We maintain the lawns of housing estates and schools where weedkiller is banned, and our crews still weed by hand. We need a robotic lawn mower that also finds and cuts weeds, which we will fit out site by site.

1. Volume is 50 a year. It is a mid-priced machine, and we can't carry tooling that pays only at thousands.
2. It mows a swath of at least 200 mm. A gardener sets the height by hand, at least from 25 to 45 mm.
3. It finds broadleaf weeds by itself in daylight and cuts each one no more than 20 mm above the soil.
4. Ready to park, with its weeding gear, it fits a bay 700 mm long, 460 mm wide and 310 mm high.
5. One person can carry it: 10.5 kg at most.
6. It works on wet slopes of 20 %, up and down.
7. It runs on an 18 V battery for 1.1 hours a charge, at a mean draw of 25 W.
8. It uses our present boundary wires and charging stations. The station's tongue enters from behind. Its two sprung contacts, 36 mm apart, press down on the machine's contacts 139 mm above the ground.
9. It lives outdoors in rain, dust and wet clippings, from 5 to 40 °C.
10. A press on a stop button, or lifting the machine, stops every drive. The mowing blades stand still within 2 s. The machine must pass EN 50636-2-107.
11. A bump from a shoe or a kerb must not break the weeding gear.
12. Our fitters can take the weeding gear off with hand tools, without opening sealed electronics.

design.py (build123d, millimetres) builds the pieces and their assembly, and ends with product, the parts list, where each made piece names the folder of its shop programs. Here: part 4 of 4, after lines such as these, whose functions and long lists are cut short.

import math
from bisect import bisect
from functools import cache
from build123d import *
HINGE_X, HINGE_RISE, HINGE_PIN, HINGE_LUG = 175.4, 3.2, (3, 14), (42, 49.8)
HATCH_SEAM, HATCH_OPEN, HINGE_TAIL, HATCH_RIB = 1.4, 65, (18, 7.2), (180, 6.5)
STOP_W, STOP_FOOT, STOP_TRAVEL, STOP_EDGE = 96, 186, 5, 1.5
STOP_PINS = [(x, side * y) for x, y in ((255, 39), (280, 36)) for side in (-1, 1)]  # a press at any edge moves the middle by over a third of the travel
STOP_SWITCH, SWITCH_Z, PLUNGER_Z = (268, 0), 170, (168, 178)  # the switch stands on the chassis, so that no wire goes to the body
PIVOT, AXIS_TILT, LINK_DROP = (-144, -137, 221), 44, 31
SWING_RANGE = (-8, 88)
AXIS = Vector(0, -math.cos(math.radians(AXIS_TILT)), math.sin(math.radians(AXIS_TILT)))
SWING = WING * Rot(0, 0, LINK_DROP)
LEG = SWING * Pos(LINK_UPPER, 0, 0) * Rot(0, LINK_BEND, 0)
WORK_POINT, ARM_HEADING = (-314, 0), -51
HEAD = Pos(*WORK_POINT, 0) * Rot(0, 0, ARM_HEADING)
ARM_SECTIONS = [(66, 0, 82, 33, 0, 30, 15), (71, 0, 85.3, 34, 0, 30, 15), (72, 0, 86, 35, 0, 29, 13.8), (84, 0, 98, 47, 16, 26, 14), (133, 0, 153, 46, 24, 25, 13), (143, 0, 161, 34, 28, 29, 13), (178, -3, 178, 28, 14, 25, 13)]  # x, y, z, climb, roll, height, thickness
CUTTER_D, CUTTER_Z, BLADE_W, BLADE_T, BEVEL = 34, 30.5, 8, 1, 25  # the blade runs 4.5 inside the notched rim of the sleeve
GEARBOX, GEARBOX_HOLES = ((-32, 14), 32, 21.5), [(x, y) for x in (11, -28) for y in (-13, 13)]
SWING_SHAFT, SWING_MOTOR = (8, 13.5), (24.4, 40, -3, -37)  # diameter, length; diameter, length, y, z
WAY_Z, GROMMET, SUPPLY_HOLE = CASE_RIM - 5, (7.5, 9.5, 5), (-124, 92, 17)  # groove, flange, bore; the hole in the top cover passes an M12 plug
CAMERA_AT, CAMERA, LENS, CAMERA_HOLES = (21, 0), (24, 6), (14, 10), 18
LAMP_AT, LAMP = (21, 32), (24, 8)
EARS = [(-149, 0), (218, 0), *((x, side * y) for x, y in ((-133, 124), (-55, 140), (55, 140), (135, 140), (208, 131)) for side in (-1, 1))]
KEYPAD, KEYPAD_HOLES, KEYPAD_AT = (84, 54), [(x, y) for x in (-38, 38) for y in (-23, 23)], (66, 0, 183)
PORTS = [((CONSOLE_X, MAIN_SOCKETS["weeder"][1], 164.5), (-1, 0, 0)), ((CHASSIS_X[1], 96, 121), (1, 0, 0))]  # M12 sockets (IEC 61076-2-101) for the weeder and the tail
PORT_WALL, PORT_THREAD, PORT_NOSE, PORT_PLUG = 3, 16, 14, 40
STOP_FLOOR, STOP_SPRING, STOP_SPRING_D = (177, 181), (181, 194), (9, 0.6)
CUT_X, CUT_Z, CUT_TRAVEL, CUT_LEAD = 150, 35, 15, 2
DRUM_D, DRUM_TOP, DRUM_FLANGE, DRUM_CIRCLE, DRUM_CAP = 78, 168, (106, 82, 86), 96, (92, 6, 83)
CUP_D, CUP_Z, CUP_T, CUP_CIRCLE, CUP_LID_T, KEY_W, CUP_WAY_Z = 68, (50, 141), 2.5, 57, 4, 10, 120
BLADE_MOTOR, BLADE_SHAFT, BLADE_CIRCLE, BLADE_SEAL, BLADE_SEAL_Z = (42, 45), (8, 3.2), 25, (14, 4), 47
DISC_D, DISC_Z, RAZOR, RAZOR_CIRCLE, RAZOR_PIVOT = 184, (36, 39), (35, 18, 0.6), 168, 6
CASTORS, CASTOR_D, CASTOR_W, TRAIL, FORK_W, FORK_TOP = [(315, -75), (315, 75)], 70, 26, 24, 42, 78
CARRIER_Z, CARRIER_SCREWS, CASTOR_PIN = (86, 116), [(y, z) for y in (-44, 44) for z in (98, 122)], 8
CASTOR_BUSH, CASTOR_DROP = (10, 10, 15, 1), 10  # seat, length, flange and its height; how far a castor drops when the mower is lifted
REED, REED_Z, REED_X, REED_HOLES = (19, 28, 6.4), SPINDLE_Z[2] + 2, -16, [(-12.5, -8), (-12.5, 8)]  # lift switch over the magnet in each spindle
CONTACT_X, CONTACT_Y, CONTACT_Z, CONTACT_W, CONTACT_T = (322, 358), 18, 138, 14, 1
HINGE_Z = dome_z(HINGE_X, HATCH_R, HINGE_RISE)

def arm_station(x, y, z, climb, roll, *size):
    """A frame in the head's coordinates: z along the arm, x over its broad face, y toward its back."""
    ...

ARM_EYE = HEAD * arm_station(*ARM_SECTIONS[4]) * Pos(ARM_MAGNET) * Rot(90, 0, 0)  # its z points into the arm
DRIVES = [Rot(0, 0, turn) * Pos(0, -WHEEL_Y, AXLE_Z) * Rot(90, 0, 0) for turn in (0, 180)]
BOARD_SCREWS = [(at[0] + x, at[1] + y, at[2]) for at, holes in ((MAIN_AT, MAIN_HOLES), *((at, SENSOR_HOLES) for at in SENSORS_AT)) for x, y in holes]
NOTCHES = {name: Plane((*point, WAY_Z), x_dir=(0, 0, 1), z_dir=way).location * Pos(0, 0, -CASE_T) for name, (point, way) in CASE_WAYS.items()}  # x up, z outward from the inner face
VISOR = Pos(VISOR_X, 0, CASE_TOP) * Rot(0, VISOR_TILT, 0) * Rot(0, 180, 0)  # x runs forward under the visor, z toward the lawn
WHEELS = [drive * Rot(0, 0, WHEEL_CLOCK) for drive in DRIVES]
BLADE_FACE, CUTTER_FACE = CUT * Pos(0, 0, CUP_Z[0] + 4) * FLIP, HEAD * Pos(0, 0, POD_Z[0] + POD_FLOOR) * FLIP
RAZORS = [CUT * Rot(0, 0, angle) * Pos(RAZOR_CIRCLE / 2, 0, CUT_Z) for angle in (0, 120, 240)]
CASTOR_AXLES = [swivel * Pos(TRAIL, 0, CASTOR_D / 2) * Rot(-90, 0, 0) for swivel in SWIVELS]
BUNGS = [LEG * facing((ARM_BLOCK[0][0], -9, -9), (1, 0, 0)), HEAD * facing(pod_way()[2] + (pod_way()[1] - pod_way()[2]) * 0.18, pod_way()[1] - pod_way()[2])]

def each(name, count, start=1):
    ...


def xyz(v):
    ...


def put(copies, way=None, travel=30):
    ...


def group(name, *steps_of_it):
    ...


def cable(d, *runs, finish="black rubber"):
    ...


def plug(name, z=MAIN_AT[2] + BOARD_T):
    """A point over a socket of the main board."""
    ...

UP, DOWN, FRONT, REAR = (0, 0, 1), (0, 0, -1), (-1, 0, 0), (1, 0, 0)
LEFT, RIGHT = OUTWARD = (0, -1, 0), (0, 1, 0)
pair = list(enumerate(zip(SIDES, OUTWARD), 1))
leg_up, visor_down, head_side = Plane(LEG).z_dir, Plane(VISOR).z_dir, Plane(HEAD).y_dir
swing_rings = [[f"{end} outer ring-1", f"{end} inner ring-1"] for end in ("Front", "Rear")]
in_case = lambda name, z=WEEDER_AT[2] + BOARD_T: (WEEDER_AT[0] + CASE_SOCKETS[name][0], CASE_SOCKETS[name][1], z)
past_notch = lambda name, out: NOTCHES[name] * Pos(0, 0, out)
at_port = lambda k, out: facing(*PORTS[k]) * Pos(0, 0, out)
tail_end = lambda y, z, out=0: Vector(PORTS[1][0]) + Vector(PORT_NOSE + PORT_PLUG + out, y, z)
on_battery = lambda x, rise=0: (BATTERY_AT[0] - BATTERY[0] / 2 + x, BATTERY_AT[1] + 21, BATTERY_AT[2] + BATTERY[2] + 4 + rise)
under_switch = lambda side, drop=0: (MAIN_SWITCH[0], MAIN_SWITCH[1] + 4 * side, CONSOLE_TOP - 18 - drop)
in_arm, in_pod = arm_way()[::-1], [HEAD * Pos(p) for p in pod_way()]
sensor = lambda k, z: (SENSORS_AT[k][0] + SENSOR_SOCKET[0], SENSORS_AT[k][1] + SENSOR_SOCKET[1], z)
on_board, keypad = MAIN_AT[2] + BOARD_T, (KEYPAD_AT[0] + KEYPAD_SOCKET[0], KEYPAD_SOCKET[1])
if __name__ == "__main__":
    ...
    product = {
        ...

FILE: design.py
        "joints": [
            *({"name": f"{side} wheel", "type": "hinge", "on": "frame", "moves": f"{side} wheel", "at": xyz(DRIVES[k - 1]), "axis": [0, -1, 0]} for k, (side, out) in pair),
            *({"name": f"{side} castor", "type": "turn-slide", "on": "frame", "moves": f"{side} castor", "at": [*CASTORS[k - 1], CARRIER_Z[0]], "axis": [0, 0, -1], "range": [0, CASTOR_DROP],
               "holds_by": "load", "lifted": True} for k, (side, out) in pair),
            *({"name": f"{side} castor wheel", "type": "hinge", "on": f"{side} castor", "moves": f"{side} castor wheel", "at": xyz(CASTOR_AXLES[k - 1]), "axis": [0, -1, 0]} for k, (side, out) in pair),
            {"name": "swing", "type": "hinge", "on": "frame", "moves": "arm", "at": list(PIVOT), "axis": xyz(-AXIS), "range": list(SWING_RANGE)},
            {"name": "cutter", "type": "hinge", "on": "arm", "moves": "cutter", "at": [*WORK_POINT, CUTTER_Z], "axis": [0, 0, -1]},
            {"name": "height knob", "type": "hinge", "on": "frame", "moves": "knob", "at": [CUT_X, 0, DRUM_TOP], "axis": [0, 0, -1], "range": [side * 360 * CUT_TRAVEL / CUT_LEAD for side in (-1, 1)],
             "holds_by": ["Height nut-1", "Height screw-1"]},
            {"name": "cutting height", "type": "slide", "on": "frame", "moves": "cup", "at": [CUT_X, 0, CUP_Z[0]], "axis": [0, 0, 1], "range": [-CUT_TRAVEL, CUT_TRAVEL]},
            {"name": "mowing disc", "type": "hinge", "on": "cup", "moves": "disc", "at": [CUT_X, 0, DISC_Z[0]], "axis": [0, 0, -1]},
            *({"name": f"razor {k}", "type": "hinge", "on": "disc", "moves": f"razor {k}", "at": xyz(place), "axis": [0, 0, 1]} for k, place in enumerate(RAZORS, 1)),
            {"name": "hatch", "type": "hinge", "on": "frame", "moves": "hatch", "at": [HINGE_X, 0, HINGE_Z], "axis": [0, 1, 0], "range": [0, HATCH_OPEN], "holds_by": "hand"},
            {"name": "stop button", "type": "slide", "on": "frame", "moves": "stop button", "at": [*STOP_SWITCH, STOP_FOOT], "axis": [0, 0, -1], "range": [0, STOP_TRAVEL]},
            {"name": "stop switch", "type": "slide", "on": "frame", "moves": "plunger", "at": [*STOP_SWITCH, SWITCH_Z], "axis": [0, 0, -1], "range": [0, STOP_TRAVEL]}],
        "followers": [{"joint": "stop switch", "between": ["Stop plunger-1", "Stop button-1"], "toward": -1}],
        "stops": [
            *(stop for k, (side, out) in pair for stop in ({"joint": f"{side} castor.slide", "at": 0, "between": [f"Castor spindle-{k}", f"Castor bush-{2 * k - 1}"]},
                                                           {"joint": f"{side} castor.slide", "at": CASTOR_DROP, "between": [f"Spindle clip-{k}", f"Castor bush-{2 * k}"]})),
            {"joint": "cutting height", "at": -CUT_TRAVEL, "between": ["Cup lid-1", "Drum-1"]}, {"joint": "cutting height", "at": CUT_TRAVEL, "between": ["Cup lid-1", "Drum cap-1"]},
            {"joint": "stop button", "at": 0, "between": ["Stop washer-1", "Rear bearer-1"]}, {"joint": "stop button", "at": STOP_TRAVEL, "between": ["Stop button-1", "Rear bearer-1"]},
            {"joint": "hatch", "at": 0, "between": ["Hatch-1", "Hatch frame-1"]}, {"joint": "hatch", "at": HATCH_OPEN, "between": ["Hatch-1", "Hatch frame-1"]}],
        "couples": [{"follows": "cutting height", "drive": "height knob", "ratio": CUT_LEAD / 360, "between": ["Height nut-1", "Height screw-1"], "unit": True}],
        "springs": [{"copy": f"Stop spring-{k}", "from": ["frame", [x, y, STOP_SPRING[0]]], "to": ["stop button", [x, y, STOP_SPRING[1]]]} for k, (x, y) in enumerate(STOP_PINS, 1)],
        "rolls": {"along": [-1, 0, 0], "wheels": [wheel for k, (side, out) in pair for wheel in ([f"{side} wheel", f"Wheel-{k}"], [f"{side} castor wheel", f"Castor wheel-{k}"])]},
        "drives": [
            *({"joint": f"{side} wheel", "by": [f"Wheel motor-{k}", f"Wheel shaft-{k}"], "rated": 2, "peak": 5, "speed": 210} for k, (side, out) in pair),
            {"joint": "swing", "by": ["Swing motor-1", "Swing output-1"], "rated": 1.6, "peak": 2, "speed": 60, "brake": True},
            {"joint": "cutter", "by": ["Cutter motor-1", "Cutter shaft-1"], "rated": 0.02, "peak": 0.025, "speed": 48000},
            {"joint": "mowing disc", "by": ["Blade motor-1", "Blade shaft-1"], "rated": 0.1, "peak": 0.14, "speed": 15000}],  # a relay brakes it, see below
        "tools": [{"on": "Sleeve-1", "at": [*WORK_POINT, CUTTER_Z], "payload_kg": 0}],  # the arm carries nothing but its own cutter
        # Rails
        #   +BATT 18 V, 7.5 A fuse: battery, through the main switch under the hatch to the main board; with the switch off nothing is fed
        #     charged at 1.3 A from the tail contacts through a MOSFET, which the controller closes only from 0 to 45 C and opens when the pack is full
        #   +DRIVE 18 V: +BATT behind the MOSFET that the safety loop holds on; it feeds all five motors, and the controller keeps it off after a stop until a key is pressed
        #   safety loop: the stop switch, in series with the two lift switches in parallel (one castor may drop into a hollow); it also carries the coil of the brake relay,
        #     which shorts the blade motor through 1 ohm when the loop opens or the power fails: the disc stands in 1.6 s
        #   +5V 1 A and +3V3 0.5 A: converter and regulator on the main board, for the controller, Hall sensors, sensor boards and keypad
        #   weeder: +DRIVE through a 3 A fuse on the main board to a 12 V 3 A converter (swing, cutter, lamp); +BATT through a 1 A fuse and a MOSFET to 5 V and 3.3 V (processor, camera)
        # Loads
        #   wheel motors, with Hall sensors: two three-phase drivers on the main board, each with a shunt that measures its current and limits it to 2.5 A, wheel cables
        #   blade motor, with Hall sensors: third three-phase driver, with the same shunt, blade cable
        #   boundary-loop sensors: inputs of the controller, sensor cables; tilt and knocks: accelerometer on the main board
        #   keys, lamps, and the three-axis Hall sensor that feels the body pushed aside or raised: keypad cable; stop switch, lift switches and charging contacts: tail harness
        #   swing motor, 1 A peak, with encoder: H-bridge and two inputs on the weeder board, swing cable; a Hall sensor on that board sets its zero each time the arm parks
        #   cutter motor, limited to 2.4 A: second H-bridge, cutter leads inside the arm; it runs only with the arm down
        #   camera: USB of the weeder's processor, camera cable; lamp: MOSFET, lamp leads; the mower's four commands: serial line in the weeder cable
        "cables": [  # each ends at the foot of its socket or terminal; the plugs on the boards and ring tags are not drawn
            cable(3.2, ("frame", on_battery(8), on_battery(8, 17), plug("battery", 134), plug("battery"))),  # minus and thermistor
            cable(2.4, ("frame", on_battery(16), on_battery(16, 21), (100, -50, 138), (20, -6, 138), under_switch(-1, 25), under_switch(-1)), finish="red rubber"),
            cable(2.4, ("frame", under_switch(1), under_switch(1, 32), Vector(plug("battery", 131)) - Vector(0, 4, 0), Vector(plug("battery")) - Vector(0, 4, 0)), finish="red rubber"),
            *(cable(4, ("frame", (6, side * 34.5, 115), (6, side * 8, 115), (plug(name)[0] + 4, side * 8, 121), plug(name, 121), plug(name))) for side, name in ((-1, "left wheel"), (1, "right wheel"))),
            cable(3, ("frame", plug("front sensor"), plug("front sensor", 132), (-70, -72, 132), sensor(0, 112), sensor(0, on_board))),
            cable(3, ("frame", plug("rear sensor"), plug("rear sensor", 104), (130, 74, 104), sensor(1, 104), sensor(1, on_board))),
            cable(3, ("frame", plug("keypad"), plug("keypad", 130), (*keypad, 130), (*keypad, KEYPAD_AT[2]))),
            cable(4, ("frame", plug("blade"), plug("blade", 100)), ("cup", (CUT_X - 46, 0, CUP_WAY_Z), (CUT_X - 14, 0, CUP_WAY_Z), (CUT_X - 14, 0, BLADE_FACE.position.Z + BLADE_MOTOR[1]))),
            cable(4, ("frame", plug("tail"), plug("tail", PORTS[1][0][2]), at_port(1, -60), at_port(1, -9))),
            *(cable(1.3, ("frame", tail_end(side, 2), tail_end(side, 2, 5), (278, 96 + side, 132), (286 + side, 96 + side, 146), (286 + side, 40, 146), (STOP_SWITCH[0] + side, 30, 138),
                          (STOP_SWITCH[0] + side, 0, 138), (STOP_SWITCH[0] + side, 0, SWITCH_Z - 20))) for side in (-0.7, 0.7)),  # the stop switch's two leads; each lift switch has a two-core lead
            cable(2.4, ("frame", tail_end(2, -1), tail_end(2, -1, 14), (292, 108, 138), (312, 108, 138), (312, CASTORS[1][1] + REED[1] / 2, REED_Z + 3))),
            cable(2.4, ("frame", tail_end(2.2, 1.5), tail_end(2.2, 1.5, 8), (292, 98, 148), (292, -30, 148), (312, -44, 138), (312, CASTORS[0][1] + REED[1] / 2, REED_Z + 3))),
            *(cable(1.6, ("frame", tail_end(-2, side - 1), tail_end(-2, side - 1, 11 - side), (296 + side, 93, 151), (296 + side, side * CONTACT_Y, 151), (314, side * CONTACT_Y, CONTACT_Z + 2),
                          (CONTACT_X[0] + 3, side * CONTACT_Y, CONTACT_Z + 2)), finish=colour) for side, colour in ((-1, "black rubber"), (1, "red rubber"))),
            cable(4, ("frame", plug("weeder"), plug("weeder", PORTS[0][0][2]), at_port(0, -9))),
            # its plug is reached through the hatch, and comes away with the weeder
            cable(4.5, ("frame", at_port(0, PORT_NOSE + PORT_PLUG), at_port(0, PORT_NOSE + PORT_PLUG + 2), (-104, -17, 160), (-104, 52, 160), (*SUPPLY_HOLE[:2], 160), (*SUPPLY_HOLE[:2], WAY_Z), past_notch("supply", 10),
                        past_notch("supply", -8), Vector(in_case("supply", WAY_Z + 3.5)) + Vector(0, 22, 0), in_case("supply", WAY_Z + 3.5), in_case("supply"))),
            cable(3, ("frame", in_case("swing"), in_case("swing", WAY_Z), past_notch("swing", -3), past_notch("swing", 22), (-98, -71, WAY_Z), (-82, -50, 230), (-60, -50, 226),
                      SWING * Pos(-94, *SWING_MOTOR[2:]), SWING * Pos(GEARBOX[0][0] - SWING_MOTOR[1], *SWING_MOTOR[2:]))),
            cable(2.5, ("frame", in_case("cutter"), in_case("cutter", WAY_Z), past_notch("cutter", -8), past_notch("cutter", 20), (-150, -88, 240)),
                  ("arm", SWING * Pos(22, -24, -8), LEG * Pos(-2, -9, -9), *in_arm[1:-1], *in_pod, HEAD * Pos(4, 2.5, 88))),
            cable(2.3, ("frame", in_case("camera"), in_case("camera", WAY_Z), past_notch("camera", -5), past_notch("camera", 12), VISOR * Pos(-2, 4, 5), VISOR * Pos(CAMERA_AT[0] - CAMERA[0] / 2, 4, 3))),
            cable(1.6, ("frame", in_case("lamp"), in_case("lamp", WAY_Z), past_notch("lamp", -5), past_notch("lamp", 10), (-164, 24, 234), VISOR * Pos(-2, LAMP_AT[1], 5), VISOR * Pos(LAMP_AT[0] - LAMP[0] / 2, LAMP_AT[1], 3)))],
        "order": [
            put("Lower chassis-1"),
            put("Port-2", REAR), put("Port nut-2", FRONT, 12),
            *(step for k, (side, out) in pair for step in (
                group(f"{side} drive", put([f"Wheel motor-{k}", f"Wheel shaft-{k}"]), put(f"Drive cover-{k}", out, 50), put(each("Sealing washer", 4, 4 * k - 3), out), put(each("Wheel motor screw", 4, 4 * k - 3), out), put(f"Shaft seal-{k}", out, 40),
                      put(f"Drive cover ring-{k}", -Vector(out), 110)),
                put(f"@{side} drive", out, 110), put(each("Drive cover screw", 4, 4 * k - 3), out))),
            put("Battery-1", UP, 90), group("strap", put("Battery strap-1"), put("Battery pad-1", DOWN)), put("@strap", UP, 70), put(each("Strap screw", 2), UP),
            put(["Main board-1", *each("Sensor board", 2)], UP, 70), put(each("Board screw", len(BOARD_SCREWS)), UP),
            group("cup", put("Motor cup-1"), put("Blade motor ring-1", UP, 100), put(["Blade motor-1", "Blade shaft-1"], UP, 110), put("Blade seal-1", DOWN),
                  put(each("Blade motor washer", 4), DOWN), put(each("Blade motor screw", 4), DOWN), put("Cup lid-1", UP), put(each("Cup lid screw", 3), UP),
                  put(["Height nut-1", "Height screw-1"], UP, 40), put(each("Nut screw", 2), UP)),
            put("Drum ring-1", UP, 70), put("Drum-1", UP, 100), put(each("Drum screw", 4), UP, 100), put("Wiper ring-1", DOWN, 12),
            put("@cup", UP, 125), put("Drum cap-1", UP, 35), put(each("Drum cap screw", 3), UP), put("Height washer-1", UP), put("Height clip-1", FRONT, 15),
            put("Shield-1", DOWN), put(each("Shield screw", 3), DOWN),
            group("disc", put("Disc-1"), put(each("Razor insert", 3), DOWN), put(each("Razor", 3), DOWN), put(each("Razor screw", 3), DOWN)), put("@disc", DOWN), put("Disc screw-1", DOWN),
            put("Front guard-1", DOWN, 70), put(each("Guard screw", 4), DOWN, 40), put("Chassis seal-1", UP, 60),
            group("upper chassis", put("Upper chassis-1"), put(each("Stay insert", 2), UP), put("Port-1", FRONT), {"put": ["Port nut-1"], "path": [[7, 0, 0], [0, 0, -40]]}, put("Main switch-1", UP), put("Height ring-1", UP, 12), put("Vent-1", UP),
                  put("Keypad board-1", UP), put(each("Keypad screw", 4), UP), put("Keypad foil-1", UP)),
            put("@upper chassis", UP, 60), put(each("Chassis screw", len(EARS)), UP), put("Knob-1", UP), put("Knob screw-1", UP),
            group("carrier", put("Castor carrier-1"), put(["Castor bush-1", "Castor bush-3"], DOWN), put(["Castor bush-2", "Castor bush-4"], UP), put(each("Lift switch", 2), UP), put(each("Lift switch screw", 4), UP),
                  put(["Stop switch-1", "Stop plunger-1"], UP, 40), put(each("Contact", 2), UP), put(each("Contact screw", 2), UP)),
            put("@carrier", REAR), put(each("Carrier screw", 4), REAR, 20), put("Port plug-1", FRONT, 10), put("Port plug-2", REAR, 10),
            *(step for k, (side, out) in pair for step in (
                group(f"{side} castor", put(f"Castor spindle-{k}"), put(f"Spindle magnet-{k}", UP), put(f"Castor fork-{k}", DOWN), put(f"Fork screw-{k}", DOWN), put(f"Castor wheel-{k}", DOWN, 50), put(f"Castor axle-{k}", LEFT, 45), put(f"Axle clip-{k}", FRONT, 15)),
                put(f"@{side} castor", DOWN, 55), put(f"Spindle clip-{k}", REAR, 15),
                group(f"{side} wheel", put(f"Wheel-{k}"), put(f"Wheel hub-{k}", -Vector(out))),
                put(f"Wheel key-{k}", Plane(WHEELS[k - 1]).y_dir, 6), put(f"@{side} wheel", out), put(f"Wheel trim-{k}", out), put(f"Wheel washer-{k}", out), put(f"Wheel screw-{k}", out), put(f"Wheel cap-{k}", out))),
            put(each("Post", 4), UP), put(each("Post screw", 4), UP, 40), put(each("Strip", 2), UP), put(each("Strip screw", 2), UP), put(each("Stay", 2), UP),
            group("hatch", put("Hatch frame-1"), put("Body magnet-1", DOWN), put("Hatch-1", UP), put("Hinge pin-1", RIGHT, 16), put("Hinge pin-2", LEFT, 16), put("Hatch panel-1", UP)),
            group("stop", put("Rear bearer-1"), put(each("Socket", 2, 3), DOWN), put(each("Stop spring", 4), UP), put("Stop button-1", UP), put(each("Stop washer", 4), DOWN), put(each("Stop screw", 4), DOWN)),
            group("top cover", put("Top cover-1"), put("@hatch", UP), put("Front bearer-1", DOWN), put(each("Socket", 2), DOWN), put("@stop", DOWN, 40)),
            group("body", put("Shell-1"), put("Window rim left-1", RIGHT, 20), put("Window rim right-1", LEFT, 20), put("Nose panel-1", FRONT, 120), put("Skirt-1", DOWN, 100), put("@top cover", UP, 60)),
            put("@body", UP, 200),
            group("swing bearing", put("Swing shaft-1"), put("Tolerance ring-1", -AXIS), put(swing_rings[0], AXIS), put("Bearing spacer-1", -AXIS), put(swing_rings[1], -AXIS), put("Bearing block-1", AXIS)),
            group("lid", put("Case lid-1"), put("Case gasket-1", DOWN), put(["Camera-1", "Lamp-1"], visor_down), put(each("Camera screw", 4), -visor_down)),
            group("case", put("Case-1"), put(each("Case insert", 4), DOWN), put(each("Case insert", 4, 5), REAR), put("Weeder board-1", UP), put(each("Weeder board screw", 4), UP)),
            group("weeder", put("Base-1"), put(["Swing motor-1", "Swing output-1"], -AXIS, 16), put("@swing bearing", AXIS),
                  put([*each("Gearbox screw", 4), *each("Block bolt", 2)], AXIS), put(each("Block nut", 2), -AXIS, 10), put("@case", UP), put(each("Case screw", 4), DOWN)),
            put("@weeder", UP, 40), put(each("Stay screw", 2), UP), put(each("Tab screw", 2), FRONT),
            group("head", put("Pod-1"), put("Pod insert-1", head_side), put("Lead seal-2", -Plane(BUNGS[1]).z_dir, 10), put(["Cutter motor-1", "Cutter shaft-1"], UP, 70), put(each("Cutter motor screw", 2), DOWN), put("Cutter hub-1", DOWN), put("Cutter set screw-1", head_side),
                  put("Cutter blade-1", DOWN), put("Blade screw-1", DOWN), put("Sleeve-1", DOWN, 50), put("Sleeve screw-1", head_side)),
            group("arm", put("Arm-1"), put(each("Arm insert", 2), leg_up), put("Arm magnet-1", -Plane(ARM_EYE).z_dir), put("Lead seal-1", -Plane(BUNGS[0]).z_dir),
                  put("@head", -Plane(HEAD * arm_station(*ARM_SECTIONS[0])).z_dir), put("Pod ring-1", UP), put("Pod cap-1", UP), put("Pod cap screw-1", UP), put("Link-1", leg_up), put(each("Link screw", 2), leg_up)),
            put("@arm", AXIS), put("Link washer-1", AXIS), put("Hub screw-1", AXIS), put("Hub plug-1", AXIS),
            put(each("Case grommet", len(NOTCHES)), UP), put("@lid", UP), put(each("Lid screw", 4), UP),  # every lead is plugged in from above before the lid closes
            group("hood", put("Hood left-1"), put(each("Hood pin", 2), RIGHT), put("Hood right-1", RIGHT)), {"put": ["@hood"], "path": [[0, 0, 24], [0, -20, 0], [0, 0, 100]]}, put(each("Hood screw", 4), REAR)],
        "show": [
            {"move": {"swing": SWING_RANGE[1]}, "seconds": 1.4},
            {"move": {"roll": 400, "mowing disc": 2160}, "seconds": 1.6, "steady": True},
            {"move": {"swing": 0, "cutter": 720}, "seconds": 1.4},
            {"move": {"swing": SWING_RANGE[0], "cutter": 3600}, "seconds": 1.1, "steady": True},
            {"move": {"swing": 0, "cutter": 4320}, "seconds": 0.5}],
        "spec": {"grams": 9300, "volts": 18, "watts": 25, "run_hours": 1.1}}  # the mass is an estimate: 8.3 kg of mower and about 1 kg of weeder
